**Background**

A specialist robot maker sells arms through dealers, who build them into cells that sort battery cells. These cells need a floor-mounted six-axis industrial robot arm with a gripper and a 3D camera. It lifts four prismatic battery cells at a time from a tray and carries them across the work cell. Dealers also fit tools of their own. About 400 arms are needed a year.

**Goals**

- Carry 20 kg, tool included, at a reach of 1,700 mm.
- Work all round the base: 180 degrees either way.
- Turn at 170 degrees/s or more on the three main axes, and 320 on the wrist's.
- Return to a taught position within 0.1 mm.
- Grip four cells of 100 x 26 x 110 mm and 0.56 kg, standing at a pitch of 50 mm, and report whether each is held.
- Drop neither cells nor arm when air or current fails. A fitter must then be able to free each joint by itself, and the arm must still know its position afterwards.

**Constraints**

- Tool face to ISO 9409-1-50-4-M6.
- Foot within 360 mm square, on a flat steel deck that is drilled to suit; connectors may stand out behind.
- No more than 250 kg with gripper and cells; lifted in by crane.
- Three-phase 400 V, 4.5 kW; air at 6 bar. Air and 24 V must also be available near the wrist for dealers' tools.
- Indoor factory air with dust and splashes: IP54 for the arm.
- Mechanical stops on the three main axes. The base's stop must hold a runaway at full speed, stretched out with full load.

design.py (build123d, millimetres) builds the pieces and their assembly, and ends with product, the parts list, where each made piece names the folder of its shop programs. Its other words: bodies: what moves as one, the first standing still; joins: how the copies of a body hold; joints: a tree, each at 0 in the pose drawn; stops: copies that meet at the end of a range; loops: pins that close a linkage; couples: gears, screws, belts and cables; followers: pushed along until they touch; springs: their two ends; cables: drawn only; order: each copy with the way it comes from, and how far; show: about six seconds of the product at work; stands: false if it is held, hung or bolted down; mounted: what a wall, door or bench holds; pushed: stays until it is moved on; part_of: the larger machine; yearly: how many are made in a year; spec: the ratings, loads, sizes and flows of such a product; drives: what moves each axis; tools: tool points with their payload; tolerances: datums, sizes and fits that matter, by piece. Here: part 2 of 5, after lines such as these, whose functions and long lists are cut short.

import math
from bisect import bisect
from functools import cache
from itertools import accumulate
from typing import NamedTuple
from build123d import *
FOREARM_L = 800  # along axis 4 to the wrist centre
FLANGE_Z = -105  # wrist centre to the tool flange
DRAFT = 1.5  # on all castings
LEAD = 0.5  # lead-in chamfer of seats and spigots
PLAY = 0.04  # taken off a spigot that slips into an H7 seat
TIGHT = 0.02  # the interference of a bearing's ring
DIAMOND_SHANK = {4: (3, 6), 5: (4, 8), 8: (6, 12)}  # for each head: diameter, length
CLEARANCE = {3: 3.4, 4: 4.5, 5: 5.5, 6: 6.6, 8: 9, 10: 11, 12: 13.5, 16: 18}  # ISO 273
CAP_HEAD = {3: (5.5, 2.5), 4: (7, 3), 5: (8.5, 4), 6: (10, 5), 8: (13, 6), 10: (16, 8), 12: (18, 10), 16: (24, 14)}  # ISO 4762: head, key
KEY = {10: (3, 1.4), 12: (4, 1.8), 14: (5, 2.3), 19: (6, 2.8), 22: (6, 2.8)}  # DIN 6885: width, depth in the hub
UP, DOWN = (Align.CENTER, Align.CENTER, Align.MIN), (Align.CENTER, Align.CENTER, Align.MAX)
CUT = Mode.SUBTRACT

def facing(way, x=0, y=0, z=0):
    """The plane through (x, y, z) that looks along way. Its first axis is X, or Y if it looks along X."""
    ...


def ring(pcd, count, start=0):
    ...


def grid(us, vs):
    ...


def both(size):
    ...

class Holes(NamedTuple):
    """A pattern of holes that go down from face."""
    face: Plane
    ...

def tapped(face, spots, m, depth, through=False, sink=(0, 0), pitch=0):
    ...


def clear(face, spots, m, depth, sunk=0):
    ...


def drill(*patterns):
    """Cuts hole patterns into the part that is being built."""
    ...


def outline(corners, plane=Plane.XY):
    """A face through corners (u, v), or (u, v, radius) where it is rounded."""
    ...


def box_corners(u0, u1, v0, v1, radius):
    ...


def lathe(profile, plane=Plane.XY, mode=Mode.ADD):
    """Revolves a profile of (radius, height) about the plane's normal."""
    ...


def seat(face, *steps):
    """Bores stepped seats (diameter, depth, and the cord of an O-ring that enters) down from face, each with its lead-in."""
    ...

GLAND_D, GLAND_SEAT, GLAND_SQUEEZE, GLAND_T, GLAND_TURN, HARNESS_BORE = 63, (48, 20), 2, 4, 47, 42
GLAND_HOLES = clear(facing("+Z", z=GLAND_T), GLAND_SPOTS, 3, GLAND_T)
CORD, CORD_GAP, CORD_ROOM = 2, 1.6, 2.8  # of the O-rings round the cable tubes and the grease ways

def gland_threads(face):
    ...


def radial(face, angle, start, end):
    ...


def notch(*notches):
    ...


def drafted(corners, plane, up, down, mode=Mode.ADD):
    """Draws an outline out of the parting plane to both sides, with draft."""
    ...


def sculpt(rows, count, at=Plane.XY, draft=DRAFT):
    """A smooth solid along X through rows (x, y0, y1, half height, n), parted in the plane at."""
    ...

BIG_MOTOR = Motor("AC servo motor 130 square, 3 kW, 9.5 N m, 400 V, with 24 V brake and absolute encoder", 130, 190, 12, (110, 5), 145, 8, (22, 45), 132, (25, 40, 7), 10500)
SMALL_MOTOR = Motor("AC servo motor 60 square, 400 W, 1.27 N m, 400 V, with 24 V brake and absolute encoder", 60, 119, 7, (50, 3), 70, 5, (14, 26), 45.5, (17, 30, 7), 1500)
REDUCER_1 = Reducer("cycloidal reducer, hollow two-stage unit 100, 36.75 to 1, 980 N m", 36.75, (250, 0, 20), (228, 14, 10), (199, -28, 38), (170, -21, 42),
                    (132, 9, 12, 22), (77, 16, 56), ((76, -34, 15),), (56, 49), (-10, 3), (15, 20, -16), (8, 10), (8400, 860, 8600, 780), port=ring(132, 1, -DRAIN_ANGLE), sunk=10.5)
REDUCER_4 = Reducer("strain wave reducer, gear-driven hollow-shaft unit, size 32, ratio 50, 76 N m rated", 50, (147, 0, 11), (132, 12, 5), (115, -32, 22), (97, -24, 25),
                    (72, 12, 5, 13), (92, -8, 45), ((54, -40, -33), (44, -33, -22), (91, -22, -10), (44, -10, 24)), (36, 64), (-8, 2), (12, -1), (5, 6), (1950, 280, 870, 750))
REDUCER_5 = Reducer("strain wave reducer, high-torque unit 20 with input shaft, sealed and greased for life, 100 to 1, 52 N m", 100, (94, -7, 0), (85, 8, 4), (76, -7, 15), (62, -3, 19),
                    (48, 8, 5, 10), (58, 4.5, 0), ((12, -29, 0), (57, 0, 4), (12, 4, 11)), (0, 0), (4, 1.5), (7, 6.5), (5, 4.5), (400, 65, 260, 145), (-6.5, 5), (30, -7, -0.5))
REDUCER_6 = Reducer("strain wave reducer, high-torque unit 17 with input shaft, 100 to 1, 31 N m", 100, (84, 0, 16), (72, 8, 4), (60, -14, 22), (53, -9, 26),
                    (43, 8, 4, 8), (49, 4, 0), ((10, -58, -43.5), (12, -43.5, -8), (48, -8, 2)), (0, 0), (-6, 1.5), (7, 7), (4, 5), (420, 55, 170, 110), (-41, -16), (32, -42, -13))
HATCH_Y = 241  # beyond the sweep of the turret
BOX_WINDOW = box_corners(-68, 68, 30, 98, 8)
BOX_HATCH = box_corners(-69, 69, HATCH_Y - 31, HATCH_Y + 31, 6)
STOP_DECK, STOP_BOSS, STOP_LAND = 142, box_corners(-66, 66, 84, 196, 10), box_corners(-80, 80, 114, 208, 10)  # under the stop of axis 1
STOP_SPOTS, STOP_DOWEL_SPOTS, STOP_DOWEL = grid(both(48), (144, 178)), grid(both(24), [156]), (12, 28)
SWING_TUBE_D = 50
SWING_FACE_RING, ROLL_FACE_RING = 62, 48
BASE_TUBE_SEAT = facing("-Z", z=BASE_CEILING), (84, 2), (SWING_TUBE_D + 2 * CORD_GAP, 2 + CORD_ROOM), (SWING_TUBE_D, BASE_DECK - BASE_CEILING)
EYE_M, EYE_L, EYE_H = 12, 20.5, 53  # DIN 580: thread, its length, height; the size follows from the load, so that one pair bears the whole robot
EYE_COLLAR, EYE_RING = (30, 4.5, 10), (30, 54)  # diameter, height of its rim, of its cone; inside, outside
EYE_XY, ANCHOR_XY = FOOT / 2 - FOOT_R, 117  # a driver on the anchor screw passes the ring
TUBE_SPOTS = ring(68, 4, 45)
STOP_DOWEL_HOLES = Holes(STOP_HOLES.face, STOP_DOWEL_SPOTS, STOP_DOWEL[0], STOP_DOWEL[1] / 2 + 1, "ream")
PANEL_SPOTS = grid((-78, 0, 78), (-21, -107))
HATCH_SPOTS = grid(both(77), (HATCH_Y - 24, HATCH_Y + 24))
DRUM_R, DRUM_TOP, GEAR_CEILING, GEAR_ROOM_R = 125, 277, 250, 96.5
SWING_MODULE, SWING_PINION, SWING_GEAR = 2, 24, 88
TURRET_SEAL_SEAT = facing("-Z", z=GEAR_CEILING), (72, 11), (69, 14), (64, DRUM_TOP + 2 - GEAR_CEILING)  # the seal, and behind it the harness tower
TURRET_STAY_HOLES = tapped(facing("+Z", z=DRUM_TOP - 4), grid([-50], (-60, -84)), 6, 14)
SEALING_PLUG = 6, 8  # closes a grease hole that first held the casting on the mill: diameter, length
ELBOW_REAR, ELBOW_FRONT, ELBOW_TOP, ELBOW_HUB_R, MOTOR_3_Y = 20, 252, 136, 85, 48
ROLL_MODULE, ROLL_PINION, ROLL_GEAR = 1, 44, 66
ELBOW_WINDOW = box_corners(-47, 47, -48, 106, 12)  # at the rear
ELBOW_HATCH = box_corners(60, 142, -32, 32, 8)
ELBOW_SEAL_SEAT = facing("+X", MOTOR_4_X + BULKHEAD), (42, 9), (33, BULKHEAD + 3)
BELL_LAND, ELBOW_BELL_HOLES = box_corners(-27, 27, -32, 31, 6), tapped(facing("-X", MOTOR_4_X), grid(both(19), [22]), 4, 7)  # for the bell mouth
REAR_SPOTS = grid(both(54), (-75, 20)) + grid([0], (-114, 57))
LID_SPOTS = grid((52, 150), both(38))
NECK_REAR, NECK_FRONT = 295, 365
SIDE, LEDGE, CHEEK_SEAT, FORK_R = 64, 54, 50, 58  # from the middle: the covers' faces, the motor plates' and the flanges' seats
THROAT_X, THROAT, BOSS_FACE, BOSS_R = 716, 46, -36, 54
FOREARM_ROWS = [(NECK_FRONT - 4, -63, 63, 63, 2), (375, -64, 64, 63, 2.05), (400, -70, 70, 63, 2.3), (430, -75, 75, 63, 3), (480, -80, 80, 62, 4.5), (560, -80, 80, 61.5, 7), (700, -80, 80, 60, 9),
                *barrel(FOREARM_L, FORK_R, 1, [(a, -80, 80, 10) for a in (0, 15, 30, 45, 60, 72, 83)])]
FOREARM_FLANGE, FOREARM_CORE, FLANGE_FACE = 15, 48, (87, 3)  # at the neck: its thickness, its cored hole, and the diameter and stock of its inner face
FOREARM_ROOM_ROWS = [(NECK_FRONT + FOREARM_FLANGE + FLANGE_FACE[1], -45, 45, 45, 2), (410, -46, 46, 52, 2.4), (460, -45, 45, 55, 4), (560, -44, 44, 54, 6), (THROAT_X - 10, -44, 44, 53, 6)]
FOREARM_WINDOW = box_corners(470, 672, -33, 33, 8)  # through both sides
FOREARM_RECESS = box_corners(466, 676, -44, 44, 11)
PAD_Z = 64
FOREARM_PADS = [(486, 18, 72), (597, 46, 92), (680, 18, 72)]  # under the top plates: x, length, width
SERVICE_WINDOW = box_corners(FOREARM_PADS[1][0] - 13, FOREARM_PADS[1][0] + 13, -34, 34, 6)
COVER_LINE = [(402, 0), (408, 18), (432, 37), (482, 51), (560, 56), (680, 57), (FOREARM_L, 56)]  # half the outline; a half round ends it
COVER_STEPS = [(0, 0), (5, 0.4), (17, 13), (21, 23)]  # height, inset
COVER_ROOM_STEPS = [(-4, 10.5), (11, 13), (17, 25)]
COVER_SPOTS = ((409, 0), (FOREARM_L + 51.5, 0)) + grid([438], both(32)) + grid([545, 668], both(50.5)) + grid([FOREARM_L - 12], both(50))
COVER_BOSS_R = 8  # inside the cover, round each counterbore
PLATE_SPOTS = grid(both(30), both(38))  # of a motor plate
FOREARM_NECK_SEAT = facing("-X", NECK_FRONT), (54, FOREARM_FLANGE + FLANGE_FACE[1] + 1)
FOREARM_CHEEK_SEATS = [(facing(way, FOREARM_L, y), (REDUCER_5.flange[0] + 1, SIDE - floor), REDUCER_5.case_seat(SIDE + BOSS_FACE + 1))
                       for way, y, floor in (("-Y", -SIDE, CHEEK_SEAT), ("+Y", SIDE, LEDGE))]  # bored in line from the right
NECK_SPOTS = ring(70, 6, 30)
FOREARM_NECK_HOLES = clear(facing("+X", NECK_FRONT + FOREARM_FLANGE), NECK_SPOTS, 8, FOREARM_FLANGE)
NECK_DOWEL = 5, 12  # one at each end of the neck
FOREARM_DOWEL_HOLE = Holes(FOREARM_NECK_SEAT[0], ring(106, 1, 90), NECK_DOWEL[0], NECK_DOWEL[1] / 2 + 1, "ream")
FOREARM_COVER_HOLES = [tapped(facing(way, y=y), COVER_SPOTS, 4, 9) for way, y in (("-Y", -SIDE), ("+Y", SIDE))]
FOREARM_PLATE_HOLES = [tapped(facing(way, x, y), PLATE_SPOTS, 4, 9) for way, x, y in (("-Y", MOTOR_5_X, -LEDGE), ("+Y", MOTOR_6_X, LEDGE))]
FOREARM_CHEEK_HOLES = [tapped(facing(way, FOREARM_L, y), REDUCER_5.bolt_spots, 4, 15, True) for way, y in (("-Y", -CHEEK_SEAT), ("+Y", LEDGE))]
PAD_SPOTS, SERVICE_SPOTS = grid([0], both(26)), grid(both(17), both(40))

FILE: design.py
FOREARM_TOP_HOLES = [tapped(facing("+Z", x, 0, PAD_Z), spots, 4, 18, True) for (x, *_), spots in zip(FOREARM_PADS, (PAD_SPOTS, SERVICE_SPOTS, PAD_SPOTS))]
FOREARM_CLAMP_HOLE = tapped(facing("-Z", 386, 0, -PAD_Z), ((0, 0),), 6, 20, True, (20, 2))  # for the conduit's guide
FOREARM_NOTCH = radial(facing("+Z", FOREARM_L, 0, FORK_R + 1), -90, -THROAT - 6, 4 - THROAT)  # across the rim of the left cheek


def throat(right):
    """The gap of the fork; it widens from the parting."""
    plan = lambda z: outline(box_corners(THROAT_X - (d := abs(z) * math.tan(math.radians(DRAFT))), 900, right - d, THROAT + d, 14 + d), facing("+Z", z=z))
    return Solid.make_loft([plan(z).outer_wire() for z in (-70, 0, 70)], ruled=True)


@cache
def forearm_skin():
    with BuildPart() as boss:  # round reducer 5, inside the right cheek
        with Locations(facing("+Y", FOREARM_L, -THROAT - 5)):
            Cylinder(BOSS_R, 20, align=UP)
        add(throat(BOSS_FACE), mode=CUT)
    with BuildPart() as skin:
        add(sculpt(FOREARM_ROWS, 44, draft=0))
        add(throat(-THROAT), mode=CUT)
        add(boss.part)
        for x, length, width in FOREARM_PADS:
            drafted(box_corners(x - length / 2 - 1, x + length / 2 + 1, -width / 2 - 1, width / 2 + 1, 4), facing("+Z", z=PAD_Z - 12), 14, 0)
    return skin.part


@cache
def forearm_room():
    with BuildPart() as room:
        add(sculpt(FOREARM_ROOM_ROWS, 20, draft=0))
        with Locations(facing("+X", NECK_FRONT)):
            Cylinder(FOREARM_CORE / 2, 80)
        extrude(outline(FOREARM_WINDOW, Plane.XZ), SIDE + 35, both=True)
    return room.part


def make_forearm():
    with BuildPart() as forearm:
        add(forearm_skin())
        extrude(outline([(NECK_FRONT, -SIDE), (900, -SIDE), (900, SIDE), (NECK_FRONT, SIDE)], facing("+Z", z=-70)), 70 + PAD_Z, mode=Mode.INTERSECT)
        add(forearm_room(), mode=CUT)
        for way, y in (("-Y", -LEDGE), ("+Y", LEDGE)):
            extrude(outline(FOREARM_RECESS, facing(way, y=y)), SIDE - LEDGE, mode=CUT)
        extrude(outline(SERVICE_WINDOW, facing("+Z", z=PAD_Z - 14)), 14, mode=CUT)
        with Locations(FOREARM_NECK_HOLES.face):
            Cylinder(FLANGE_FACE[0] / 2, FLANGE_FACE[1] + 1, align=UP, mode=CUT)
        for bores in (FOREARM_NECK_SEAT, *FOREARM_CHEEK_SEATS):
            seat(*bores)
        drill(FOREARM_NECK_HOLES, *FOREARM_COVER_HOLES, *FOREARM_PLATE_HOLES, *FOREARM_CHEEK_HOLES, *FOREARM_TOP_HOLES, FOREARM_CLAMP_HOLE, FOREARM_DOWEL_HOLE)
        notch(FOREARM_NOTCH)
    return forearm.part


COVER_HOLES = clear(facing("+Z", z=COVER_STEPS[-1][0]), COVER_SPOTS, 4, COVER_STEPS[-1][0], COVER_STEPS[-1][0] - 6)
CROWN_HOLES = tapped(COVER_HOLES.face, grid((490, 760), both(24)), 3, 6, True)  # for a name plate; shut by their screws


def cover_shell(steps):
    """A loft through the cover's outline, drawn in at each height."""
    wires = []
    for z, inset in steps:
        (nose, _), (centre, radius) = COVER_LINE[0], COVER_LINE[-1]
        half = [(x + inset * (centre - x) / (centre - nose), v * (1 - inset / radius)) for x, v in COVER_LINE]
        flanks = [Edge.make_spline([Vector(x, way * v, z) for x, v in half], [Vector(0, way, 0), Vector(1, 0, 0)], parameters=[0, 20, 51, 103, 181, 301, 421], scale=False) for way in (1, -1)]
        wires.append(Wire([*flanks, Edge.make_three_point_arc((centre, radius - inset, z), (centre + radius - inset, 0, z), (centre, inset - radius, z))]))
    return Solid.make_loft(wires, ruled=True)


def cover_bosses():
    (bottom, _), *_, (top, _) = COVER_ROOM_STEPS
    with BuildPart() as bosses:
        with Locations(facing("+Z", z=bottom)), Locations(*COVER_SPOTS):
            Cone(COVER_BOSS_R, COVER_BOSS_R + (top - bottom) * math.tan(math.radians(DRAFT)), top - bottom, align=UP)
    return bosses.part


def make_side_cover():
    with BuildPart() as cover:
        add(cover_shell(COVER_STEPS))
        add(cover_shell(COVER_ROOM_STEPS) - cover_bosses(), mode=CUT)
        drill(COVER_HOLES, CROWN_HOLES)
    return cover.part


WRIST_RIGHT, WRIST_LEFT, WRIST_BOTTOM, WRIST_WALL = -34, 44, -70, -21
WRIST_HUB = [(0, WRIST_RIGHT), (50, WRIST_RIGHT), (50, -28, 3), (43, -18, 10), (43, 19, 2), (51, 22, 2), (51, WRIST_LEFT), (0, WRIST_LEFT)]
WRIST_BARREL = [(0, -5), (30, -5), (39, -30, 30), (42, -56, 40), (42, WRIST_BOTTOM), (0, WRIST_BOTTOM)]
WRIST_ROOM = [(0, WRIST_WALL), (34, WRIST_WALL, 3), (35, 80), (0, 80)]
WRIST_RELIEF_R = BOSS_R + 2  # the barrel is faced off so far, to clear the cheek's boss
WRIST_OUTPUT_SEAT = facing("-Y", y=WRIST_RIGHT), (REDUCER_5.output[0], 3)
WRIST_BEARING_SEAT = facing("+Y", y=WRIST_LEFT), (80, 9), (78 - TIGHT, 19)
WRIST_REDUCER_SEAT = facing("-Z", z=WRIST_BOTTOM), REDUCER_6.case_seat(16)
WRIST_OUTPUT_HOLES = clear(facing("+Y", y=WRIST_WALL), REDUCER_5.output_spots, 5, WRIST_WALL - WRIST_RIGHT, 2)
WRIST_REDUCER_HOLES = tapped(WRIST_REDUCER_SEAT[0], REDUCER_6.bolt_spots, 4, 11)
WRIST_DOWEL_HOLE = REDUCER_5.dowel_hole(WRIST_OUTPUT_HOLES.face, WRIST_WALL - WRIST_RIGHT)
WRIST_PLUG_ANGLES = 84, -72  # the inlet in front, and the outlet behind
WRIST_PLUG_HOLES = [tapped(Plane(Rot(0, angle, 0) * Pos(0, 0, 44)), ((0, 0),), 8, 13, True, (13, 2.5), 1) for angle in WRIST_PLUG_ANGLES]
WRIST_SPARE_HOLES = [tapped(Plane(Rot(0, 0, angle) * facing("+X", 42, 0, -45).location), ((0, 0),), 3, 7) for angle in both(14)]  # for a cable holder
WRIST_NOTCHES = radial(WRIST_BEARING_SEAT[0], 0, 46, 55), radial(WRIST_REDUCER_SEAT[0], 180, 39, 46)


@cache
def wrist_skin():
    with BuildPart() as skin:
        lathe(WRIST_HUB, facing("+Y"))
        lathe(WRIST_BARREL)
    return skin.part


@cache
def wrist_room():
    with BuildPart() as room:
        lathe(WRIST_ROOM, facing("+Y"))
        lathe([(0, -10), (20, -10), (20, -36, 6), (27.5, -50, 6), (27.5, -105), (0, -105)])
    return room.part


def make_wrist_housing():
    with BuildPart() as wrist:
        add(wrist_skin())
        add(wrist_room(), mode=CUT)
        with Locations(WRIST_OUTPUT_SEAT[0]):
            Cylinder(WRIST_RELIEF_R, 12, align=UP, mode=CUT)
        for bores in (WRIST_OUTPUT_SEAT, WRIST_BEARING_SEAT, WRIST_REDUCER_SEAT):
            seat(*bores)
        drill(WRIST_OUTPUT_HOLES, WRIST_DOWEL_HOLE, WRIST_REDUCER_HOLES, *WRIST_PLUG_HOLES, *WRIST_SPARE_HOLES)
        notch(*WRIST_NOTCHES)
    return wrist.part


# ---------------------------------------------------------------- turned pieces and gears
class Round(NamedTuple):
    """A turned piece: steps (diameter, from, to) along z, outside and inside. A fourth size is the diameter at the far end of a taper."""
    outer: tuple
    inner: tuple = ()


def contour(steps, way):
    """The (radius, z) corners of the steps, with a lead-in on each edge that stands out. way: 1 outside, -1 inside."""
    corners, radii = [], [(d / 2, (taper[0] if taper else d) / 2) for d, _, _, *taper in steps]
    for k, ((r0, r1), (_, z0, z1, *_)) in enumerate(zip(radii, steps)):
        first = k == 0 or way * (r0 - radii[k - 1][1]) > LEAD
        last = k == len(steps) - 1 or way * (r1 - radii[k + 1][0]) > LEAD
        corners += [(r0 - way * LEAD, z0), (r0, z0 + LEAD)] if first else [(r0, z0)]
        corners += [(r1, z1 - LEAD), (r1 - way * LEAD, z1)] if last else [(r1, z1)]
    return list(dict.fromkeys(corners))


def turn(shape):
    inside = contour(shape.inner, -1) or [(0, shape.outer[0][1]), (0, shape.outer[-1][2])]
    lathe(contour(shape.outer, 1) + inside[::-1])


BACKLASH = 0.06  # modules, off each tooth


def involute(module, teeth):
    """Half a tooth from root to tip as (radius, angle from its middle); pressure angle 20."""
    pitch, pressure = module * teeth / 2, math.radians(20)
    base, root, tip = pitch * math.cos(pressure), pitch - 1.25 * module, pitch + module
    roll = lambda r: math.tan(a := math.acos(min(base / r, 1))) - a
    return [(r := root + (tip - root) * k / 4, (math.pi / 2 - BACKLASH) / teeth + roll(pitch) - roll(r)) for k in range(5)]


def cut_teeth(module, teeth, z0, z1):
    """Hobs the blank that is being built; one tooth lies on +x."""
    flank, step, edges = involute(module, teeth), 2 * math.pi / teeth, []
    spot = lambda r, a: Vector(r * math.cos(a), r * math.sin(a), z0)
    for k in range(teeth):
        rise, fall = [spot(r, k * step - a) for r, a in flank], [spot(r, k * step + a) for r, a in flank]
        crest = [rise[-1], spot(flank[-1][0] + 0.5, k * step), fall[-1]]
        edges += [Edge.make_three_point_arc(*rise[::2]), *Wire.make_polygon(crest, close=False).edges(), Edge.make_three_point_arc(*fall[::-2]),
                  Edge.make_line(fall[0], spot(flank[0][0], (k + 1) * step - flank[0][1]))]
    extrude(Face(Wire.make_circle(flank[-1][0] + 2, Plane.XY.offset(z0)), [Wire(edges)]), z1 - z0, dir=(0, 0, 1), mode=CUT)


def keyway(bore, z0, z1):
    width, depth = KEY[bore]
    with Locations((0, 0, z0)):
        Box(bore / 2 + depth, width, z1 - z0, align=(Align.MIN, Align.CENTER, Align.MIN), mode=CUT)


def set_screw_hole(hub, bore, z):
    return tapped(facing("+Y", 0, hub / 2, z), ((0, 0),), 4, (hub - bore) / 2 + 1, True)


# What runs in a lip seal is hardened and ground, and has the tapered nose of DIN 3760.
SWING_TUBE = Round(((BASE_TUBE_SEAT[1][0] - 0.2, 0, 5), (SWING_TUBE_D - PLAY, 5, 139), (SWING_TUBE_D - PLAY, 139, 145, 46.4)), ((49, 0, 6, HARNESS_BORE), (HARNESS_BORE, 6, 145)))
TOWER_TOP = 330  # where the harness is gripped on the turret
TOWER_H = TOWER_TOP - GEAR_CEILING - TURRET_SEAL_SEAT[1][1]
TOWER_FIT, TOWER_SEAT = TURRET_SEAL_SEAT[3][0] + 3 * TIGHT, TOWER_H - GLAND_SEAT[1]
HARNESS_TOWER = Round(((68, 0, 3), (TOWER_FIT, 3, 16), (TOWER_FIT, 16, 20, GLAND_D), (GLAND_D, 20, TOWER_H)),
                      ((53, 0, 19), (53, 19, 43, HARNESS_BORE), (HARNESS_BORE, 43, TOWER_SEAT), (GLAND_SEAT[0], TOWER_SEAT, TOWER_H)))
TOWER_HOLES = gland_threads(facing("+Z", z=TOWER_H))
SWING_TUBE_HOLES = clear(facing("-Z"), TUBE_SPOTS, 5, 5)
CENTRE_GEAR = Round(((SWING_MODULE * (SWING_GEAR + 2), 0, 18),), ((REDUCER_1.shaft[0][0], 0, 2), (REDUCER_1.bore[0], 2, 18)))
CENTRE_GEAR_HOLES = clear(facing("+Z", z=18), ring(66, 6), 5, 18)
SWING_PINION_BLANK = Round(((34, 0, 18), (SWING_MODULE * (SWING_PINION + 2), 18, 38)), ((BIG_MOTOR.shaft[0], 0, 38),))
ROLL_GEAR_BLANK = Round(((ROLL_MODULE * (ROLL_GEAR + 2), 0, 10), (62, 10, 16)), ((33, 0, 13), (REDUCER_4.shaft[0][0], 13, 16)))
ROLL_GEAR_HOLES = clear(facing("-Z"), ring(45, 6), 4, 13, 4.5)
ROLL_PINION_BLANK = Round(((26, 0, 13.5), (ROLL_MODULE * (ROLL_PINION + 2), 13.5, 25.5)), ((SMALL_MOTOR.shaft[0], 0, 25.5),))
ROLL_PINION_HOLE = set_screw_hole(26, SMALL_MOTOR.shaft[0], 6)
HUB_X, HUB_WEB, NECK_D, NECK_PILOT, ROLL_TUBE_D = ELBOW_FRONT + 3, (22, 35), 150, 120, 30
FOREARM_HUB = Round(((160, 0, 18), (158, 18, 40, NECK_D), (NECK_PILOT - 2 * PLAY, 40, 44)), (
    (150, 0, 15), (120, 15, 20), (REDUCER_4.output[0], 20, HUB_WEB[0]), (ROLL_FACE_RING + 2 * CORD, HUB_WEB[0], HUB_WEB[0] + CORD_GAP),
    (ROLL_TUBE_D, HUB_WEB[0] + CORD_GAP, HUB_WEB[1] - CORD_ROOM), (ROLL_TUBE_D + 2 * CORD_GAP, HUB_WEB[1] - CORD_ROOM, HUB_WEB[1]), (90, HUB_WEB[1], 44)))
NECK_FLANGE_SPOTS, NECK_FLANGE_DOWEL, ROLL_TUBE_SPOTS = ring(139, 12, 15), ring(139, 1, -90), ring(42, 3)
HUB_OUTPUT_HOLES = clear(facing("+Z", z=HUB_WEB[1]), REDUCER_4.output_spots, 5, HUB_WEB[1] - HUB_WEB[0])
HUB_NECK_HOLES = tapped(facing("+Z", z=40), NECK_FLANGE_SPOTS, 5, 12)
HUB_TUBE_HOLES = tapped(HUB_OUTPUT_HOLES.face, ROLL_TUBE_SPOTS, 4, 7.5)
HUB_DOWEL_HOLES = REDUCER_4.dowel_hole(HUB_OUTPUT_HOLES.face, HUB_WEB[1] - HUB_WEB[0]), Holes(HUB_NECK_HOLES.face, NECK_FLANGE_DOWEL, NECK_DOWEL[0], NECK_DOWEL[1] / 2 + 1, "ream")
HUB_NOTCH = radial(facing("-Z"), -90, 72, 84)
HUB_SPARE_HOLES = [tapped(Plane(Rot(0, 0, angle) * facing("+X", FOREARM_HUB.outer[0][0] / 2, 0, 10).location), ((0, 0),), 4, 5.5, True) for angle in (158, 170)]
NECK_L, NECK_WALL, NECK_BORE = NECK_FRONT - NECK_REAR, 46, 34  # where its end wall begins
NECK = Round(((NECK_D, 0, 10), (127, 10, NECK_L), (FOREARM_NECK_SEAT[1][0] - PLAY, NECK_L, NECK_L + 5)),
             ((NECK_PILOT, 0, NECK_WALL), (GLAND_SEAT[0], NECK_WALL, NECK_WALL + GLAND_SEAT[1]), (NECK_BORE, NECK_WALL + GLAND_SEAT[1], NECK_L + 5)))
NECK_FLANGE_HOLES = clear(facing("+Z", z=10), NECK_FLANGE_SPOTS, 5, 10)
NECK_END_HOLES = tapped(facing("+Z", z=NECK_L), NECK_SPOTS, 8, NECK_L - NECK_WALL, True)
NECK_GLAND_HOLES = gland_threads(Plane(facing("-Z", z=NECK_WALL).location * Rot(0, 0, 60 - GLAND_TURN)))
NECK_DOWEL_HOLES = Holes(facing("-Z"), ring(139, 1, 90), NECK_DOWEL[0], NECK_DOWEL[1] / 2 + 1, "ream"), FOREARM_DOWEL_HOLE._replace(face=NECK_END_HOLES.face, spots=[(u, -v) for u, v in FOREARM_DOWEL_HOLE.spots])
ROLL_TUBE_L = 113  # under its flange
ROLL_TUBE = Round(((27.3, 0, 4, ROLL_TUBE_D - PLAY), (ROLL_TUBE_D - PLAY, 4, ROLL_TUBE_L), (52, ROLL_TUBE_L, ROLL_TUBE_L + 4)), ((24, 0, ROLL_TUBE_L), (24, ROLL_TUBE_L, ROLL_TUBE_L + 4, 29)))
ROLL_TUBE_HOLES = clear(facing("+Z", z=ROLL_TUBE_L + 4), ROLL_TUBE_SPOTS, 4, 4)
TRUNNION_Y, WRIST_SHAFT_Y, WRIST_SHAFT_D, SHIM_T = 25, 11, 12, 0.5
# Each wrist bearing is tight on the ring that turns against its load, and slips on the other: the 61812 floats on a g6 journal, the two 6001 lie in H7 seats, with a lip seal between them.
TRUNNION = Round(((56, -5, 0, 60 - TIGHT), (60 - TIGHT, 0, 21), (REDUCER_5.case[0] - PLAY, 21, 29), (REDUCER_5.flange[0], 29, 35)), ((28 + TIGHT / 2, -5, 11), (24, 11, 23), (28 + TIGHT / 2, 23, 35)))
TRUNNION_GROOVE = 25  # in its spigot, for the same O-ring that closes the right cheek
TRUNNION_HOLES = clear(facing("+Z", z=35), REDUCER_5.bolt_spots, 4, 6)
TRUNNION_JACK_HOLES = tapped(TRUNNION_HOLES.face, ring(REDUCER_5.bolts[0], 2), 4, 6, True)
WRIST_SHAFT = Round(((10 - PLAY / 2, 0, 15 + SHIM_T), (16, 15 + SHIM_T, 17), (WRIST_SHAFT_D + TIGHT / 2, 17, 45), (WRIST_SHAFT_D - PLAY / 2, 45, 65), (WRIST_SHAFT_D - PLAY / 2, 65, 68, 10.2)))
KEY_L = {10: 10, 12: 14}
WRIST_SHAFT_KEYS = [(10, 7.5), (12, 57)]  # shaft, middle
ISO_CIRCLE, ISO_REGISTER, ISO_RECESS, ISO_DEPTH = 50, 63, 31.5, 6 + LEAD  # ISO 9409-1-50-4-M6: a tool centres on the h8 register or in the H7 recess, each 6 long behind its lead-in
TOOL_FLANGE = Round(((ISO_REGISTER - PLAY / 2, 0, ISO_DEPTH), (72, ISO_DEPTH, 11)), ((ISO_RECESS, 0, ISO_DEPTH), (20, ISO_DEPTH, 9), (REDUCER_6.output[0], 9, 11)))
TOOL_FLANGE_HOLES = clear(facing("-Z"), REDUCER_6.output_spots, 4, 9, 4.5)
TOOL_THREADS = tapped(facing("-Z"), ring(ISO_CIRCLE, 4, 45), 6, 11, True)
TOOL_PIN_HOLE = Holes(facing("-Z"), ring(ISO_CIRCLE, 1), 6, 11, "ream")
FLANGE_DOWEL_HOLE = REDUCER_6.dowel_hole(TOOL_FLANGE_HOLES.face, 9)
FLANGE_NOTCH = radial(facing("-Z", z=ISO_DEPTH), 180, 34, 40)  # in the collar, clear of the register
POST_D, POST_L, ADAPTER_T = 38, 114, 20
PLATE_TOP = FLANGE_Z - ADAPTER_T - POST_L
ADAPTER = Round(((POST_D, 0, POST_L), (66, POST_L, POST_L + ADAPTER_T), (ISO_RECESS - PLAY, POST_L + ADAPTER_T, POST_L + ADAPTER_T + 4)))
ADAPTER_HOLES = clear(facing("-Z", z=POST_L), TOOL_THREADS.spots, 6, ADAPTER_T, 7)
ADAPTER_PIN_HOLE = Holes(facing("+Z", z=POST_L + ADAPTER_T), TOOL_PIN_HOLE.spots, 6, ADAPTER_T, "ream")
POST_THREADS = tapped(facing("-Z"), ring(20, 2), 8, 18)
POST_DOWEL_HOLE, POST_PIN_HOLE = [Holes(facing("-Z"), ((0, v),), 4, depth, "ream") for v, depth in ((13, 8), (-9, 5))]  # unevenly spaced, so that the gripper goes on one way only
POST_PILLAR_HOLE = tapped(facing("+Y", 0, POST_D / 2, POST_L - 9), ((0, 0),), 6, 14, sink=(13, 1.5))  # for the clip at the conduit's end
POST_SLOT = box_corners(-5.5, 5.5, 72, 94, 5.4)  # for the cable tie: y, z


def make_swing_tube():
    with BuildPart() as tube:
        turn(SWING_TUBE)
        drill(SWING_TUBE_HOLES)
    return tube.part


def make_harness_tower():
    with BuildPart() as tower:
        turn(HARNESS_TOWER)
        drill(TOWER_HOLES)
    return tower.part


def make_centre_gear():
    with BuildPart() as gear:
        turn(CENTRE_GEAR)
        cut_teeth(SWING_MODULE, SWING_GEAR, *CENTRE_GEAR.outer[0][1:])
        drill(CENTRE_GEAR_HOLES)
    return gear.part


def make_swing_pinion():
    with BuildPart() as pinion:
        turn(SWING_PINION_BLANK)
        cut_teeth(SWING_MODULE, SWING_PINION, *SWING_PINION_BLANK.outer[1][1:])
        keyway(*SWING_PINION_BLANK.inner[0])
    return pinion.part


def make_roll_gear():
    with BuildPart() as gear:
        turn(ROLL_GEAR_BLANK)
        cut_teeth(ROLL_MODULE, ROLL_GEAR, *ROLL_GEAR_BLANK.outer[0][1:])
        drill(ROLL_GEAR_HOLES)
    return gear.part


def make_roll_pinion():
    with BuildPart() as pinion:
        turn(ROLL_PINION_BLANK)
        cut_teeth(ROLL_MODULE, ROLL_PINION, *ROLL_PINION_BLANK.outer[1][1:])
        keyway(*ROLL_PINION_BLANK.inner[0])
        drill(ROLL_PINION_HOLE)
    return pinion.part


def make_forearm_hub():
    with BuildPart() as hub:
        turn(FOREARM_HUB)
        drill(HUB_OUTPUT_HOLES, HUB_NECK_HOLES, HUB_TUBE_HOLES, *HUB_DOWEL_HOLES, *HUB_SPARE_HOLES)
        notch(HUB_NOTCH)
    return hub.part


def make_neck():
    with BuildPart() as neck:
        turn(NECK)
        drill(NECK_FLANGE_HOLES, NECK_END_HOLES, NECK_GLAND_HOLES, *NECK_DOWEL_HOLES)
    return neck.part


def make_roll_tube():
    with BuildPart() as tube:
        turn(ROLL_TUBE)
        drill(ROLL_TUBE_HOLES)
    return tube.part


def make_trunnion():
    with BuildPart() as trunnion:
        turn(TRUNNION)
        hollow_ring(*o_ring_groove(REDUCER_5, TRUNNION_GROOVE))
        drill(TRUNNION_HOLES, TRUNNION_JACK_HOLES)
    return trunnion.part


def key_floor(shaft):
    """DIN 6885: the floor of the seat in the shaft, from the axis."""
    width, depth = KEY[shaft]
    return shaft / 2 + depth - width - 0.2


def key_seat(shaft, middle):
    with BuildSketch(facing("+X", key_floor(shaft), 0, middle)) as slot:
        SlotOverall(KEY_L[shaft], KEY[shaft][0], rotation=90)
    extrude(slot.sketch, shaft / 2, mode=CUT)


def make_wrist_shaft():
    with BuildPart() as shaft:
        turn(WRIST_SHAFT)
        for d, middle in WRIST_SHAFT_KEYS:
            key_seat(d, middle)
    return shaft.part


def make_tool_flange():
    with BuildPart() as flange:
        turn(TOOL_FLANGE)
        drill(TOOL_FLANGE_HOLES, TOOL_THREADS, TOOL_PIN_HOLE, FLANGE_DOWEL_HOLE)
        notch(FLANGE_NOTCH)
    return flange.part


def make_adapter():
    with BuildPart() as adapter:
        turn(ADAPTER)
        extrude(outline(POST_SLOT, Plane.YZ), POST_D, both=True, mode=CUT)
        drill(ADAPTER_HOLES, ADAPTER_PIN_HOLE, POST_THREADS, POST_DOWEL_HOLE, POST_PIN_HOLE, POST_PILLAR_HOLE)
    return adapter.part


BELL_BORE, BELL_R, BELL_T, BELL_NOSE = 20.6, 12, 6, 20


def make_bell_mouth():
    """Stands still on the elbow's bulkhead and reaches into the roll tube, so that the leads bend over its radius and never meet the tube's turning lip."""
    r, nose, groove, spigot = BELL_BORE / 2, ROLL_TUBE.inner[0][0] / 2 - 0.5, ROLL_TUBE_D / 2 + 0.4, ELBOW_SEAL_SEAT[2][0] / 2 - 0.1
    with BuildPart() as bell:
        extrude(outline(box_corners(-24.5, 24.5, 0, 27.5, 5)), BELL_T)
        lathe([(0, -BELL_NOSE), (nose, -BELL_NOSE), (nose, -2), (spigot, -2), (spigot, 0), (r + BELL_R + 1, 0), (r + BELL_R + 1, BELL_T + BELL_R), (0, BELL_T + BELL_R)])
        lathe([(nose, -3), (groove, -3), (groove, 4), (nose, 4)], mode=CUT)
        lathe([(0, -BELL_NOSE), (r + 0.3, -BELL_NOSE), (r, 3 - BELL_NOSE), (r, BELL_T + BELL_R, BELL_R), (r + 2 * BELL_R, BELL_T + BELL_R), (0, BELL_T + 2 * BELL_R)], mode=CUT)
        drill(clear(facing("+Z", z=BELL_T), ELBOW_BELL_HOLES.spots, 4, BELL_T))
    return bell.part


# ---------------------------------------------------------------- the stop of axis 1, behind the base
# The turret's lug pushes a dog along a rod, so that it can pass 180 degrees either way, and then against a steel sleeve. In a runaway the sleeve
# folds up at 30 kN over 50, which takes 1,500 J; the stretched arm with 20 kg, and its motor, bring 930, and 440 more if the motor still drives. A folded sleeve is replaced.
STOP_ROD, STOP_ROD_D = facing("+X", 0, 170, 180), 25
DOG_L, DOG_H, DOG_BODY, DOG_NOSE, DOG_NOSE_W, DOG_TRAVEL = 40, 35, 36, 24, 20, 28
CRUSH_FOOT, CRUSH_L = 8, 77
CRUSH_SLEEVE = Round(((35, 0, CRUSH_FOOT), (32, CRUSH_FOOT, CRUSH_L)), ((STOP_ROD_D, 0, CRUSH_FOOT), (28.5, CRUSH_FOOT, CRUSH_L)))
CRUSH_HOLE = set_screw_hole(CRUSH_SLEEVE.outer[0][0], STOP_ROD_D, CRUSH_FOOT / 2)  # set on the rod, the sleeves keep it between the ears
STOP_BAR, STOP_Y, STOP_FLOOR, STOP_EAR = 60, 161, 20, 18
STOP_GAP = DOG_L + 2 * (DOG_TRAVEL + CRUSH_L)
STOP_L = STOP_GAP + 2 * STOP_EAR

STOP_BRACKET_HOLES = clear(facing("+Z", z=STOP_DECK + STOP_FLOOR), STOP_SPOTS, 10, STOP_FLOOR, 11)
STOP_BRACKET_DOWEL_HOLES = STOP_DOWEL_HOLES._replace(face=STOP_BRACKET_HOLES.face, depth=STOP_FLOOR)
STOP_ROD_HOLE, DOG_HOLE = [Holes(STOP_ROD.offset(length / 2), ((0, 0),), STOP_ROD_D, length, "ream") for length in (STOP_L, DOG_L)]


def make_stop_bracket():
    with BuildPart() as bracket:
        with Locations((0, STOP_Y, STOP_DECK)):
            Box(STOP_L, STOP_BAR, STOP_BAR, align=UP)
        with Locations((0, STOP_Y, STOP_DECK + STOP_FLOOR)):
            Box(STOP_GAP, STOP_BAR, STOP_BAR, align=UP, mode=CUT)
        with Locations(*[(x, EYE_XY, STOP_DECK) for x in both(EYE_XY)]):  # keeps the ears clear of the rear eyes' slings
            Box(23, 23, STOP_BAR, align=UP, mode=CUT)
        drill(STOP_BRACKET_HOLES, STOP_BRACKET_DOWEL_HOLES, STOP_ROD_HOLE)
    return bracket.part


def make_stop_dog():
    with BuildPart() as dog:
        with Locations(STOP_ROD.origin):
            Box(DOG_L, DOG_BODY, DOG_H)
            Box(DOG_NOSE_W, DOG_BODY / 2 + DOG_NOSE, DOG_H, align=(Align.CENTER, Align.MAX, Align.CENTER))
        drill(DOG_HOLE)
    return dog.part


def make_crush_sleeve():
    with BuildPart() as sleeve:
        turn(CRUSH_SLEEVE)
        drill(CRUSH_HOLE)
    return sleeve.part


def make_stop_rod():
    with BuildPart() as rod:
        turn(Round(((STOP_ROD_D - PLAY, *both(STOP_L / 2)),)))
    return rod.part


# ---------------------------------------------------------------- flat and bent pieces
class Flat(NamedTuple):
    """A piece of sheet or plate on z = 0: its outline, windows, cut holes (diameter, spots) and drilled patterns."""
    thickness: float
    corners: list
    windows: tuple = ()
    holes: tuple = ()
    drilled: tuple = ()

    @property
    def top(self):
        return Plane.XY.offset(self.thickness)


def make_flat(shape):
    with BuildPart() as plate:
        with BuildSketch():
            add(outline(shape.corners))
            for window in shape.windows:
                add(outline(window), mode=CUT)
            for d, spots in shape.holes:
                with Locations(*spots):
                    Circle(d / 2, mode=CUT)
        extrude(amount=shape.thickness)
        drill(*shape.drilled)
    return plate.part


def on(thickness):
    return Plane.XY.offset(thickness)


SOCKET_SPOTS, SOCKET_SCREWS = grid(both(42), [-64]), grid(both(16), both(35))  # size 6B bulkhead housings
AIR_SPOTS, SERVICE_SUPPLY_SPOT = grid([0], (-42, -61)), (0, -84)
PANEL_T = 5
CONNECTOR_PANEL = Flat(PANEL_T, box_corners(-86, 86, -115, -13, 6), [box_corners(u - 17.5, u + 17.5, v - 24, v + 24, 2) for u, v in SOCKET_SPOTS], [(CLEARANCE[5], PANEL_SPOTS)],
                       [tapped(on(PANEL_T), tuple((u + a, v + b) for u, v in SOCKET_SPOTS for a, b in SOCKET_SCREWS), 4, PANEL_T, True),
                        tapped(on(PANEL_T), AIR_SPOTS, 10, PANEL_T, True, pitch=1), tapped(on(PANEL_T), (SERVICE_SUPPLY_SPOT,), 12, PANEL_T, True, pitch=1)])
BOARD_L, BOARD_W, BOARD_T, STANDOFF_L = 132, 56, 1.6, 8
BOARD_SPOTS = grid(both(61), both(23)) + grid((-4, 40), [0])
BOARD_PLUGS = (60, 0), (52, 0), (-59, 7), (-59, -7)  # from the cabinet's brake outputs, to the brakes, supply, encoder battery
BUTTON_PITCH, BUTTON_HOLE = 22, 5.5
BUTTON_SPOTS = tuple((u, v) for v in both(BUTTON_PITCH / 2) for u in (-15, -15 + BUTTON_PITCH, -15 + 2 * BUTTON_PITCH))  # one to free each brake; they are pressed through rubber caps in the hatch
HATCH_BUTTONS, HATCH_STANDOFFS = [[(u, HATCH_Y - v) for u, v in spots] for spots in (BUTTON_SPOTS, BOARD_SPOTS)]
BASE_HATCH = Flat(2, box_corners(-85, 85, HATCH_Y - 38, HATCH_Y + 38, 6), (), [(CLEARANCE[4], HATCH_SPOTS), (4.2, HATCH_STANDOFFS), (BUTTON_HOLE, HATCH_BUTTONS)])
BUTTON_GUARD = Flat(4, BASE_HATCH.corners, (), [(CLEARANCE[4], HATCH_SPOTS), (17, HATCH_BUTTONS)])  # sinks each cap in a well for one fingertip
HOLDER_U, HOLDER_V = -43, 0  # of the cell
BOARD = Flat(BOARD_T, box_corners(-BOARD_L / 2, BOARD_L / 2, -BOARD_W / 2, BOARD_W / 2, 2), (), [(3.2, BOARD_SPOTS + grid([HOLDER_U], [HOLDER_V + v for v in both(8.5)]))])  # brake release and encoder battery
BLOCK_SPOTS, LEAD_PILLAR_SPOT = grid(both(34), [0]), (0, 38)
REAR_COVER = Flat(3, box_corners(-60, 60, -120, 63, 30), (), [(CLEARANCE[4], REAR_SPOTS + BLOCK_SPOTS), (CLEARANCE[6], [LEAD_PILLAR_SPOT])])
ELBOW_LID = Flat(3, box_corners(44, 158, -45, 45, 6), (), [(CLEARANCE[4], LID_SPOTS)])
BELT_SLOT = 3  # each way, to set the belt's tension
MOTOR_PLATE = Flat(5, box_corners(-41, 41, -43.5, 43.5, 4), [box_corners(u - BELT_SLOT - 2.25, u + BELT_SLOT + 2.25, v - 2.25, v + 2.25, 2.2) for u, v in PLATE_SPOTS],
                   [(SMALL_MOTOR.pilot[0] + 0.3, [(0, 0)])], [tapped(on(5), SMALL_MOTOR.spots, 5, 5, True)])
TOP_PAD, SERVICE_PLATE = [Flat(thickness, box_corners(-length / 2, length / 2, -width / 2, width / 2, 3), (), [(CLEARANCE[4], spots)])
                          for (_, length, width), thickness, spots in zip(FOREARM_PADS, (3, PANEL_T), (PAD_SPOTS, SERVICE_SPOTS))]
SERVICE_AIR, SERVICE_SOCKET = tapped(on(PANEL_T), grid([0], (-26, -7)), 10, PANEL_T, True, pitch=1), tapped(on(PANEL_T), ((0, 21),), 12, PANEL_T, True, pitch=1)
SERVICE_PLATE = SERVICE_PLATE._replace(drilled=[SERVICE_AIR, SERVICE_SOCKET])
GASKET_T, GASKET_GAP = 1, 0.8  # as cut, and as squeezed


def gasket(cover, window, m, spots):
    return Flat(GASKET_T, cover.corners, [window], [(CLEARANCE[m], spots)])


def flipped(corners):
    return [(u, -v, radius) for u, v, radius in corners]


PANEL_GASKET, HATCH_GASKET = gasket(CONNECTOR_PANEL, flipped(BOX_WINDOW), 5, PANEL_SPOTS), gasket(BASE_HATCH, BOX_HATCH, 4, HATCH_SPOTS)
REAR_GASKET, LID_GASKET = gasket(REAR_COVER, flipped(ELBOW_WINDOW), 4, REAR_SPOTS), gasket(ELBOW_LID, ELBOW_HATCH, 4, LID_SPOTS)
SERVICE_GASKET = gasket(SERVICE_PLATE, [(u - FOREARM_PADS[1][0], v, radius) for u, v, radius in SERVICE_WINDOW], 4, SERVICE_SPOTS)


def make_gland_ring():
    with BuildPart() as gland:
        with BuildSketch():
            Circle(GLAND_D / 2)
            Circle(HARNESS_BORE / 2, mode=CUT)
        extrude(amount=GLAND_T)
        drill(GLAND_HOLES)
    return gland.part


def make_cover_gasket():
    with BuildPart() as gasket:
        add(cover_shell([(0, 0), (GASKET_T, 0)]))
        add(cover_shell([(-1, 11), (GASKET_T + 1, 11)]), mode=CUT)
        drill(clear(on(GASKET_T), COVER_SPOTS, 4, GASKET_T))
    return gasket.part


# ---------------------------------------------------------------- gripper, in the tool's frame
PLATE_X, PLATE_Y, PLATE_T = 86, 112, 10
PLATE_BOTTOM = PLATE_TOP - PLATE_T
STATIONS = [50 * (k - 1.5) for k in range(4)]
CELL_L, CELL_W, CELL_H, CELL_BOTTOM, PAD_T = 100, 26, 110, -456, 3
PAD_SQUEEZE = 0.3
JAW_X, JAW_W, JAW_H, JAW_STROKE = CELL_L / 2 + PAD_T - PAD_SQUEEZE, 34, 32, 10
JAW_SPOTS, VALVE_SPOTS, BRACKET_SPOTS = grid((-36, 22), STATIONS), grid([-62], both(52)), grid([72], (-50, 0, 50))
MODULE_SPOTS = grid([51], both(52))
FRAME_SPOTS, HOOD_SPOTS, JAW_PORTS = grid((-60, 0, 60), [0]), (-92, -56, -20, 20, 56, 92), (-18, 6)
PLATE_POST_HOLES = clear(facing("-Z"), POST_THREADS.spots, 8, PLATE_T)
PLATE_PIN_HOLES = POST_DOWEL_HOLE._replace(depth=PLATE_T), POST_PIN_HOLE._replace(d=DIAMOND_SHANK[POST_PIN_HOLE.d][0], depth=PLATE_T)
PLATE_JAW_HOLES = clear(on(PLATE_T), JAW_SPOTS, 5, PLATE_T)
GRIPPER_PLATE = Flat(PLATE_T, box_corners(-PLATE_X, PLATE_X, -PLATE_Y, PLATE_Y, 2), [box_corners(42, 60, y - 14, y + 14, 6) for y in both(86)], [(10, grid(JAW_PORTS, STATIONS))],
                     [PLATE_POST_HOLES, *PLATE_PIN_HOLES, PLATE_JAW_HOLES, tapped(on(PLATE_T), VALVE_SPOTS + MODULE_SPOTS, 4, PLATE_T, True), tapped(on(PLATE_T), BRACKET_SPOTS, 5, PLATE_T, True),
                      *[tapped(facing(way, 0, y, PLATE_T / 2), FRAME_SPOTS, 5, 14) for way, y in (("-Y", -PLATE_Y), ("+Y", PLATE_Y))],
                      *[tapped(facing(way, x, 0, PLATE_T / 2), grid(HOOD_SPOTS, [0]), 3, 8) for way, x in (("-X", -PLATE_X), ("+X", PLATE_X))]])
RAIL_Z, PIVOT, CRANK, BAR_Z, BAR_T = -192, (38, -300), (8, -16), CELL_BOTTOM - 2, 6  # each catch bar lies plumb under its pivot, so that a falling cell can't open it
RAM_L, RAM_LEAN, RAM_STROKE, RAM_EYE = 118, 20, 25, 9  # the stroke swings the bar 89 degrees: ahead of the camera, and about 25 above the terminals of the cells in the tray
CRANK_PIN = (PIVOT[0] + CRANK[0], PIVOT[1] + CRANK[1])
RAM_PIN = (CRANK_PIN[0] + RAM_L * math.sin(math.radians(RAM_LEAN)), CRANK_PIN[1] + RAM_L * math.cos(math.radians(RAM_LEAN)))
FRAME_T = 8
FRAME_HALF = [(102, RAIL_Z, 2), (102, -218, 6), (78, -234, 6), (78, -258, 6), (54, -274, 6), (50, CELL_BOTTOM + CELL_H + 13, 8)]  # ends above the next cell in the row
SIDE_FRAME = Flat(FRAME_T, FRAME_HALF + [(-x, z, r) for x, z, r in FRAME_HALF[::-1]], [box_corners(-66, -6, -232, -207, 6), box_corners(6, 66, -232, -207, 6), box_corners(-26, 26, -318, -262, 6)],
                  (), [clear(on(FRAME_T), tuple((x, PLATE_TOP - PLATE_T / 2) for x, _ in FRAME_SPOTS), 5, FRAME_T),
                       tapped(on(FRAME_T), tuple((way * x, z) for x, z in (PIVOT, RAM_PIN) for way in both(1)), 5, FRAME_T, True), tapped(facing("+Y", 0, RAIL_Z, FRAME_T / 2), grid(both(35), [0]), 4, 10)])
RAIL_SPOTS = grid(both(35), [PLATE_Y + FRAME_T / 2])
TOP_RAIL = Flat(10, box_corners(-104, 104, 107, 141, 4), [box_corners(x - 22, x + 22, 117, 134, 4) for x in (-70, 0, 70)], (), [clear(on(10), RAIL_SPOTS, 4, 10)])
LEG_L = PIVOT[1] - BAR_Z
LEG_T = 10  # takes the whole thread of the crank's screw
SWING_ARM = Flat(LEG_T, [(-11, 11, 8), (11, 11, 8), (17, -10, 8), (17, -22, 8), (11, -32, 8), (11, -LEG_L, 1), (-11, -LEG_L, 1)], (), (),
                 [Holes(on(LEG_T), ((0, 0),), 6, LEG_T, "ream"), tapped(on(LEG_T), (CRANK,), 5, LEG_T, True), tapped(facing("-Y", 0, -LEG_L, LEG_T / 2), grid(both(5), [0]), 4, 10)])
PIVOT_L, CRANK_L, RAM_PIN_L, PIVOT_WASHER, RAM_SPACER = 12, 10, 20, (6.4, 12, 1.6), (6.4, 12, 10)  # the pivot's shoulder leaves the arm and its washer 0.4 of play
FRAME_Y = PLATE_Y + FRAME_T
ARM_Y = FRAME_Y + 0.2 + SWING_ARM.thickness / 2
RAM_Y = ARM_Y + SWING_ARM.thickness / 2 + CRANK_L / 2
CATCH_BAR = Flat(BAR_T, [(-14, -130), (14, -130), (14, 130), (-14, 130)], (), (), [clear(on(BAR_T), grid(both(5), both(ARM_Y)), 4, BAR_T)])
FINGER_TOP, FINGER_L = PLATE_BOTTOM - 5, 172
FINGER_SPOTS, SENSOR_SPOT, SPRING_SPOT = grid(both(10), [-12]), (0, -116), (0, -40)
FINGER = Flat(10, box_corners(-16, 16, -FINGER_L, 0, 2), [box_corners(-8, 8, v - 4, v + 4, 2) for v in (-138, -154)] + [box_corners(-8, 8, -96, -50, 3)], (),
              [clear(on(10), FINGER_SPOTS, 4, 10), tapped(on(10), (SENSOR_SPOT,), 8, 10, True, pitch=1), tapped(on(10), (SPRING_SPOT,) + grid(both(7), [-103]), 4, 10, True)])
FINGER_PAD = Flat(PAD_T, box_corners(-13, 13, -FINGER_L + 2, -126, 2))
HOOD_T, HOOD_R, HOOD_TOP, HOOD_W, HOOD_NOTCH, HOOD_GAP = 1.5, 3, -178, 103, POST_D + 6, 0.5
HOOD_SLOT = box_corners(-14, 14, 70, 94, 6)  # lets the leads in
BRACKET_T, BRACKET_R, BRACKET_W, BRACKET_DROP, BRACKET_REACH = 3, 3, 150, 56, 60
CAMERA_X, CAMERA_L, CAMERA_W, CAMERA_H, CAMERA_TOP = 92, 88, 216, 60, PLATE_BOTTOM
CAMERA_SPOTS = grid(both(62), (CAMERA_TOP - 20, CAMERA_TOP - 45))


def make_hood_half():
    x, top, bottom = PLATE_X + HOOD_T, HOOD_TOP, PLATE_BOTTOM
    with BuildPart() as hood:
        extrude(outline([(-x, bottom), (-x, top, HOOD_R + HOOD_T), (x, top, HOOD_R + HOOD_T), (x, bottom), (PLATE_X, bottom), (PLATE_X, top - HOOD_T, HOOD_R), (-PLATE_X, top - HOOD_T, HOOD_R), (-PLATE_X, bottom)],
                        facing("-Y", y=HOOD_W)), HOOD_W - HOOD_GAP, dir=(0, -1, 0))
        extrude(outline(HOOD_SLOT, facing("+Z", z=top)), -HOOD_T, mode=CUT)
        with Locations((0, HOOD_GAP, top)):
            Cylinder(HOOD_NOTCH / 2, HOOD_T, align=DOWN, mode=CUT)
        drill(*[clear(facing(way, side * x, 0, bottom + PLATE_T / 2), grid(HOOD_SPOTS[3:], [0]), 3, HOOD_T) for way, side in (("-X", -1), ("+X", 1))])
    return hood.part


STAY_X, STAY_FOOT, STAY_Y, STAY_H, STAY_T = -68, -39, (-94, -50), 54, 4  # holds the harness behind the shoulder
STAY_HOLE = clear(facing("+X", STAY_X + STAY_T, sum(STAY_Y) / 2, STAY_H - 10), ((0, 0),), 6, STAY_T)


def make_harness_stay():
    with BuildPart() as stay:
        extrude(outline([(STAY_FOOT, 0), (STAY_X, 0, 2 * STAY_T), (STAY_X, STAY_H), (STAY_X + STAY_T, STAY_H), (STAY_X + STAY_T, STAY_T, STAY_T), (STAY_FOOT, STAY_T)],
                        facing("-Y", y=STAY_Y[1])), STAY_Y[1] - STAY_Y[0])
        drill(clear(on(STAY_T), TURRET_STAY_HOLES.spots, 6, STAY_T), STAY_HOLE)
    return stay.part


def make_camera_bracket():
    x, z = CAMERA_X, PLATE_BOTTOM
    with BuildPart() as bracket:
        extrude(outline([(BRACKET_REACH, z), (x, z, BRACKET_R + BRACKET_T), (x, z - BRACKET_DROP), (x - BRACKET_T, z - BRACKET_DROP), (x - BRACKET_T, z - BRACKET_T, BRACKET_R), (BRACKET_REACH, z - BRACKET_T)], Plane.XZ),
                BRACKET_W / 2, both=True)
        drill(clear(facing("+Z", z=z), BRACKET_SPOTS, 5, BRACKET_T), clear(facing("+X", x), CAMERA_SPOTS, 5, BRACKET_T))
    return bracket.part


# ---------------------------------------------------------------- bought: standard parts
def hexagon(across_flats, z, amount, mode=Mode.ADD):
    extrude(Plane.XY.offset(z) * Face(Wire.make_polygon(ring(across_flats / math.cos(math.pi / 6), 6))), amount, mode=mode)


def shank(d, length):
    return [(0, -length), (d / 2 - 0.4, -length), (d / 2, 0.4 - length), (d / 2, 0)]


@cache
def make_screw(standard, m, length):
    head, key = CAP_HEAD[m]
    with BuildPart() as screw:
        if standard == "ISO4762":
            lathe(shank(m, length) + [(head / 2, 0), (head / 2, 0.9 * m), (0.45 * head, m), (0, m)])
            hexagon(key, m, -0.55 * m, CUT)
        else:  # ISO 7380, button head
            lathe(shank(m, length) + [(0.95 * m, 0), (0.95 * m, 0.1 * m), (0.75 * m, 0.36 * m), (0.42 * m, 0.55 * m), (0, 0.55 * m)])
            hexagon(0.625 * m, 0.55 * m, -0.33 * m, CUT)
    return screw.part


@cache
def make_set_screw(m, length):
    with BuildPart() as screw:
        lathe(shank(m, length) + [(0, 0)])
        hexagon(m / 2, 0, -m / 2, CUT)
    return screw.part


SHOULDER_SCREW = {6: (5, 9.5, 10, 4.5)}  # thread and its length, head and its height


@cache
def make_shoulder_screw(length, d=6):
    """ISO 7379; the shoulder's end is z = 0."""
    r, (m, thread, head, high) = (d - PLAY) / 2, SHOULDER_SCREW[d]
    with BuildPart() as screw:
        lathe(shank(m, thread) + [(r, 0), (r, length), (head / 2, length), (head / 2, length + high - 0.5), (head / 2 - 0.5, length + high), (0, length + high)])
        hexagon(d / 2, length + high, -0.55 * high, CUT)
    return screw.part


PILLAR_STUD = 10


def pillar_thread(length):
    return tapped(on(length), ((0, 0),), 6, 12)


def make_pillar(length):
    """A hexagon spacer with an M6 stud below and an M6 thread above."""
    with BuildPart() as pillar:
        lathe(shank(6, PILLAR_STUD) + [(0, 0)])
        hexagon(10, 0, length)
        drill(pillar_thread(length))
    return pillar.part


@cache
def make_ring(bore, outside, width):
    """A washer, spacer, bearing ring or, without a bore, a dowel."""
    with BuildPart() as part:
        Cylinder(outside / 2, width, align=UP)
        if bore:
            Cylinder(bore / 2, width, align=UP, mode=CUT)
    return part.part


DIAMOND_LAND, DIAMOND_FLANK = 0.2, 30  # in diameters; degrees
DIAMOND_ROOM, DIAMOND_TIGHT = 0.3, 0.015  # over the head, in its blind hole; the shank's interference


@cache
def make_diamond_pin(d, depth):
    """The round shank, ISO 286 p6, is pressed into an H7 hole below z = 0, up to the head's shoulder. The head is relieved along x, and bears on two lands."""
    (thick, length), head, r, slope = DIAMOND_SHANK[d], depth - DIAMOND_ROOM, (d - PLAY) / 2, math.tan(math.radians(DIAMOND_FLANK))
    land = DIAMOND_LAND * d / 2
    tip = math.sqrt(r ** 2 - land ** 2) + land / slope
    with BuildPart() as pin:
        lathe([(0, 0), (r, 0), (r, head - LEAD), (r - LEAD, head), (0, head)])
        extrude(outline([(tip * slope, 0), (0, tip), (-tip * slope, 0), (0, -tip)]), head, mode=Mode.INTERSECT)
        lathe(shank(thick + DIAMOND_TIGHT, length) + [(0, 0)])
    return pin.part


WRIST_BEARING, WRIST_BALL = (60, 78, 10), 4.8  # 61812


def make_wrist_bearing_ring(inner):
    """The row of balls is drawn as one with the outer ring, and runs in the inner ring's groove."""
    bore, outside, width = WRIST_BEARING
    pitch = (bore + outside) / 2
    with BuildPart() as part:
        add(make_ring(bore, pitch - 0.6, width) if inner else make_ring(pitch + 0.6, outside, width))
        with Locations((0, 0, width / 2)):
            Torus(pitch / 2, WRIST_BALL / 2 + 0.1 * inner, mode=CUT if inner else Mode.ADD)
    return part.part


@cache
def make_o_ring(bore, cord):
    with BuildPart() as seal:
        Torus((bore + cord) / 2, cord / 2)
    return seal.part


@cache
def make_lip_seal(shaft, outside, width):
    """DIN 3760 A; its back is z = 0 and its lip presses on the shaft."""
    r, rim = shaft / 2, outside / 2 + 0.12
    with BuildPart() as seal:
        lathe([(r + 1, 0), (rim, 0), (rim, width), (rim - 1.6, width), (rim - 1.6, 1.6), (r + 2.4, 1.6), (r + 1.8, width - 1), (r + 0.6, width - 1), (r - 0.15, width - 2.4)])
    return seal.part


@cache
def make_key(shaft):
    with BuildPart() as key:
        with BuildSketch(Plane.YZ):
            SlotOverall(KEY_L[shaft], KEY[shaft][0], rotation=90)
        extrude(amount=KEY[shaft][0])
    return key.part


@cache
def make_plug(m):
    """DIN 908."""
    with BuildPart() as plug:
        lathe(shank(m, 8) + [(m / 2 + 2, 0), (m / 2 + 2, 3), (0, 3)])
        hexagon(m / 2, 3, -5, CUT)
    return plug.part


def make_sealing_plug():
    """Drawn as expanded."""
    d, length = SEALING_PLUG
    with BuildPart() as plug:
        lathe(shank(d + 0.08, length) + [(0, 0)])
    return plug.part


def make_eye_bolt():
    """DIN 580."""
    (collar, rim, cone), (inside, outside) = EYE_COLLAR, EYE_RING
    wire = (outside - inside) / 2
    with BuildPart() as bolt:
        lathe(shank(EYE_M, EYE_L) + [(collar / 2, 0), (collar / 2, rim), (wire / 4, cone), (0, cone)])
        with Locations(facing("-Y", z=EYE_H - outside / 2)):
            Torus((outside - wire) / 2, wire / 2)
    return bolt.part
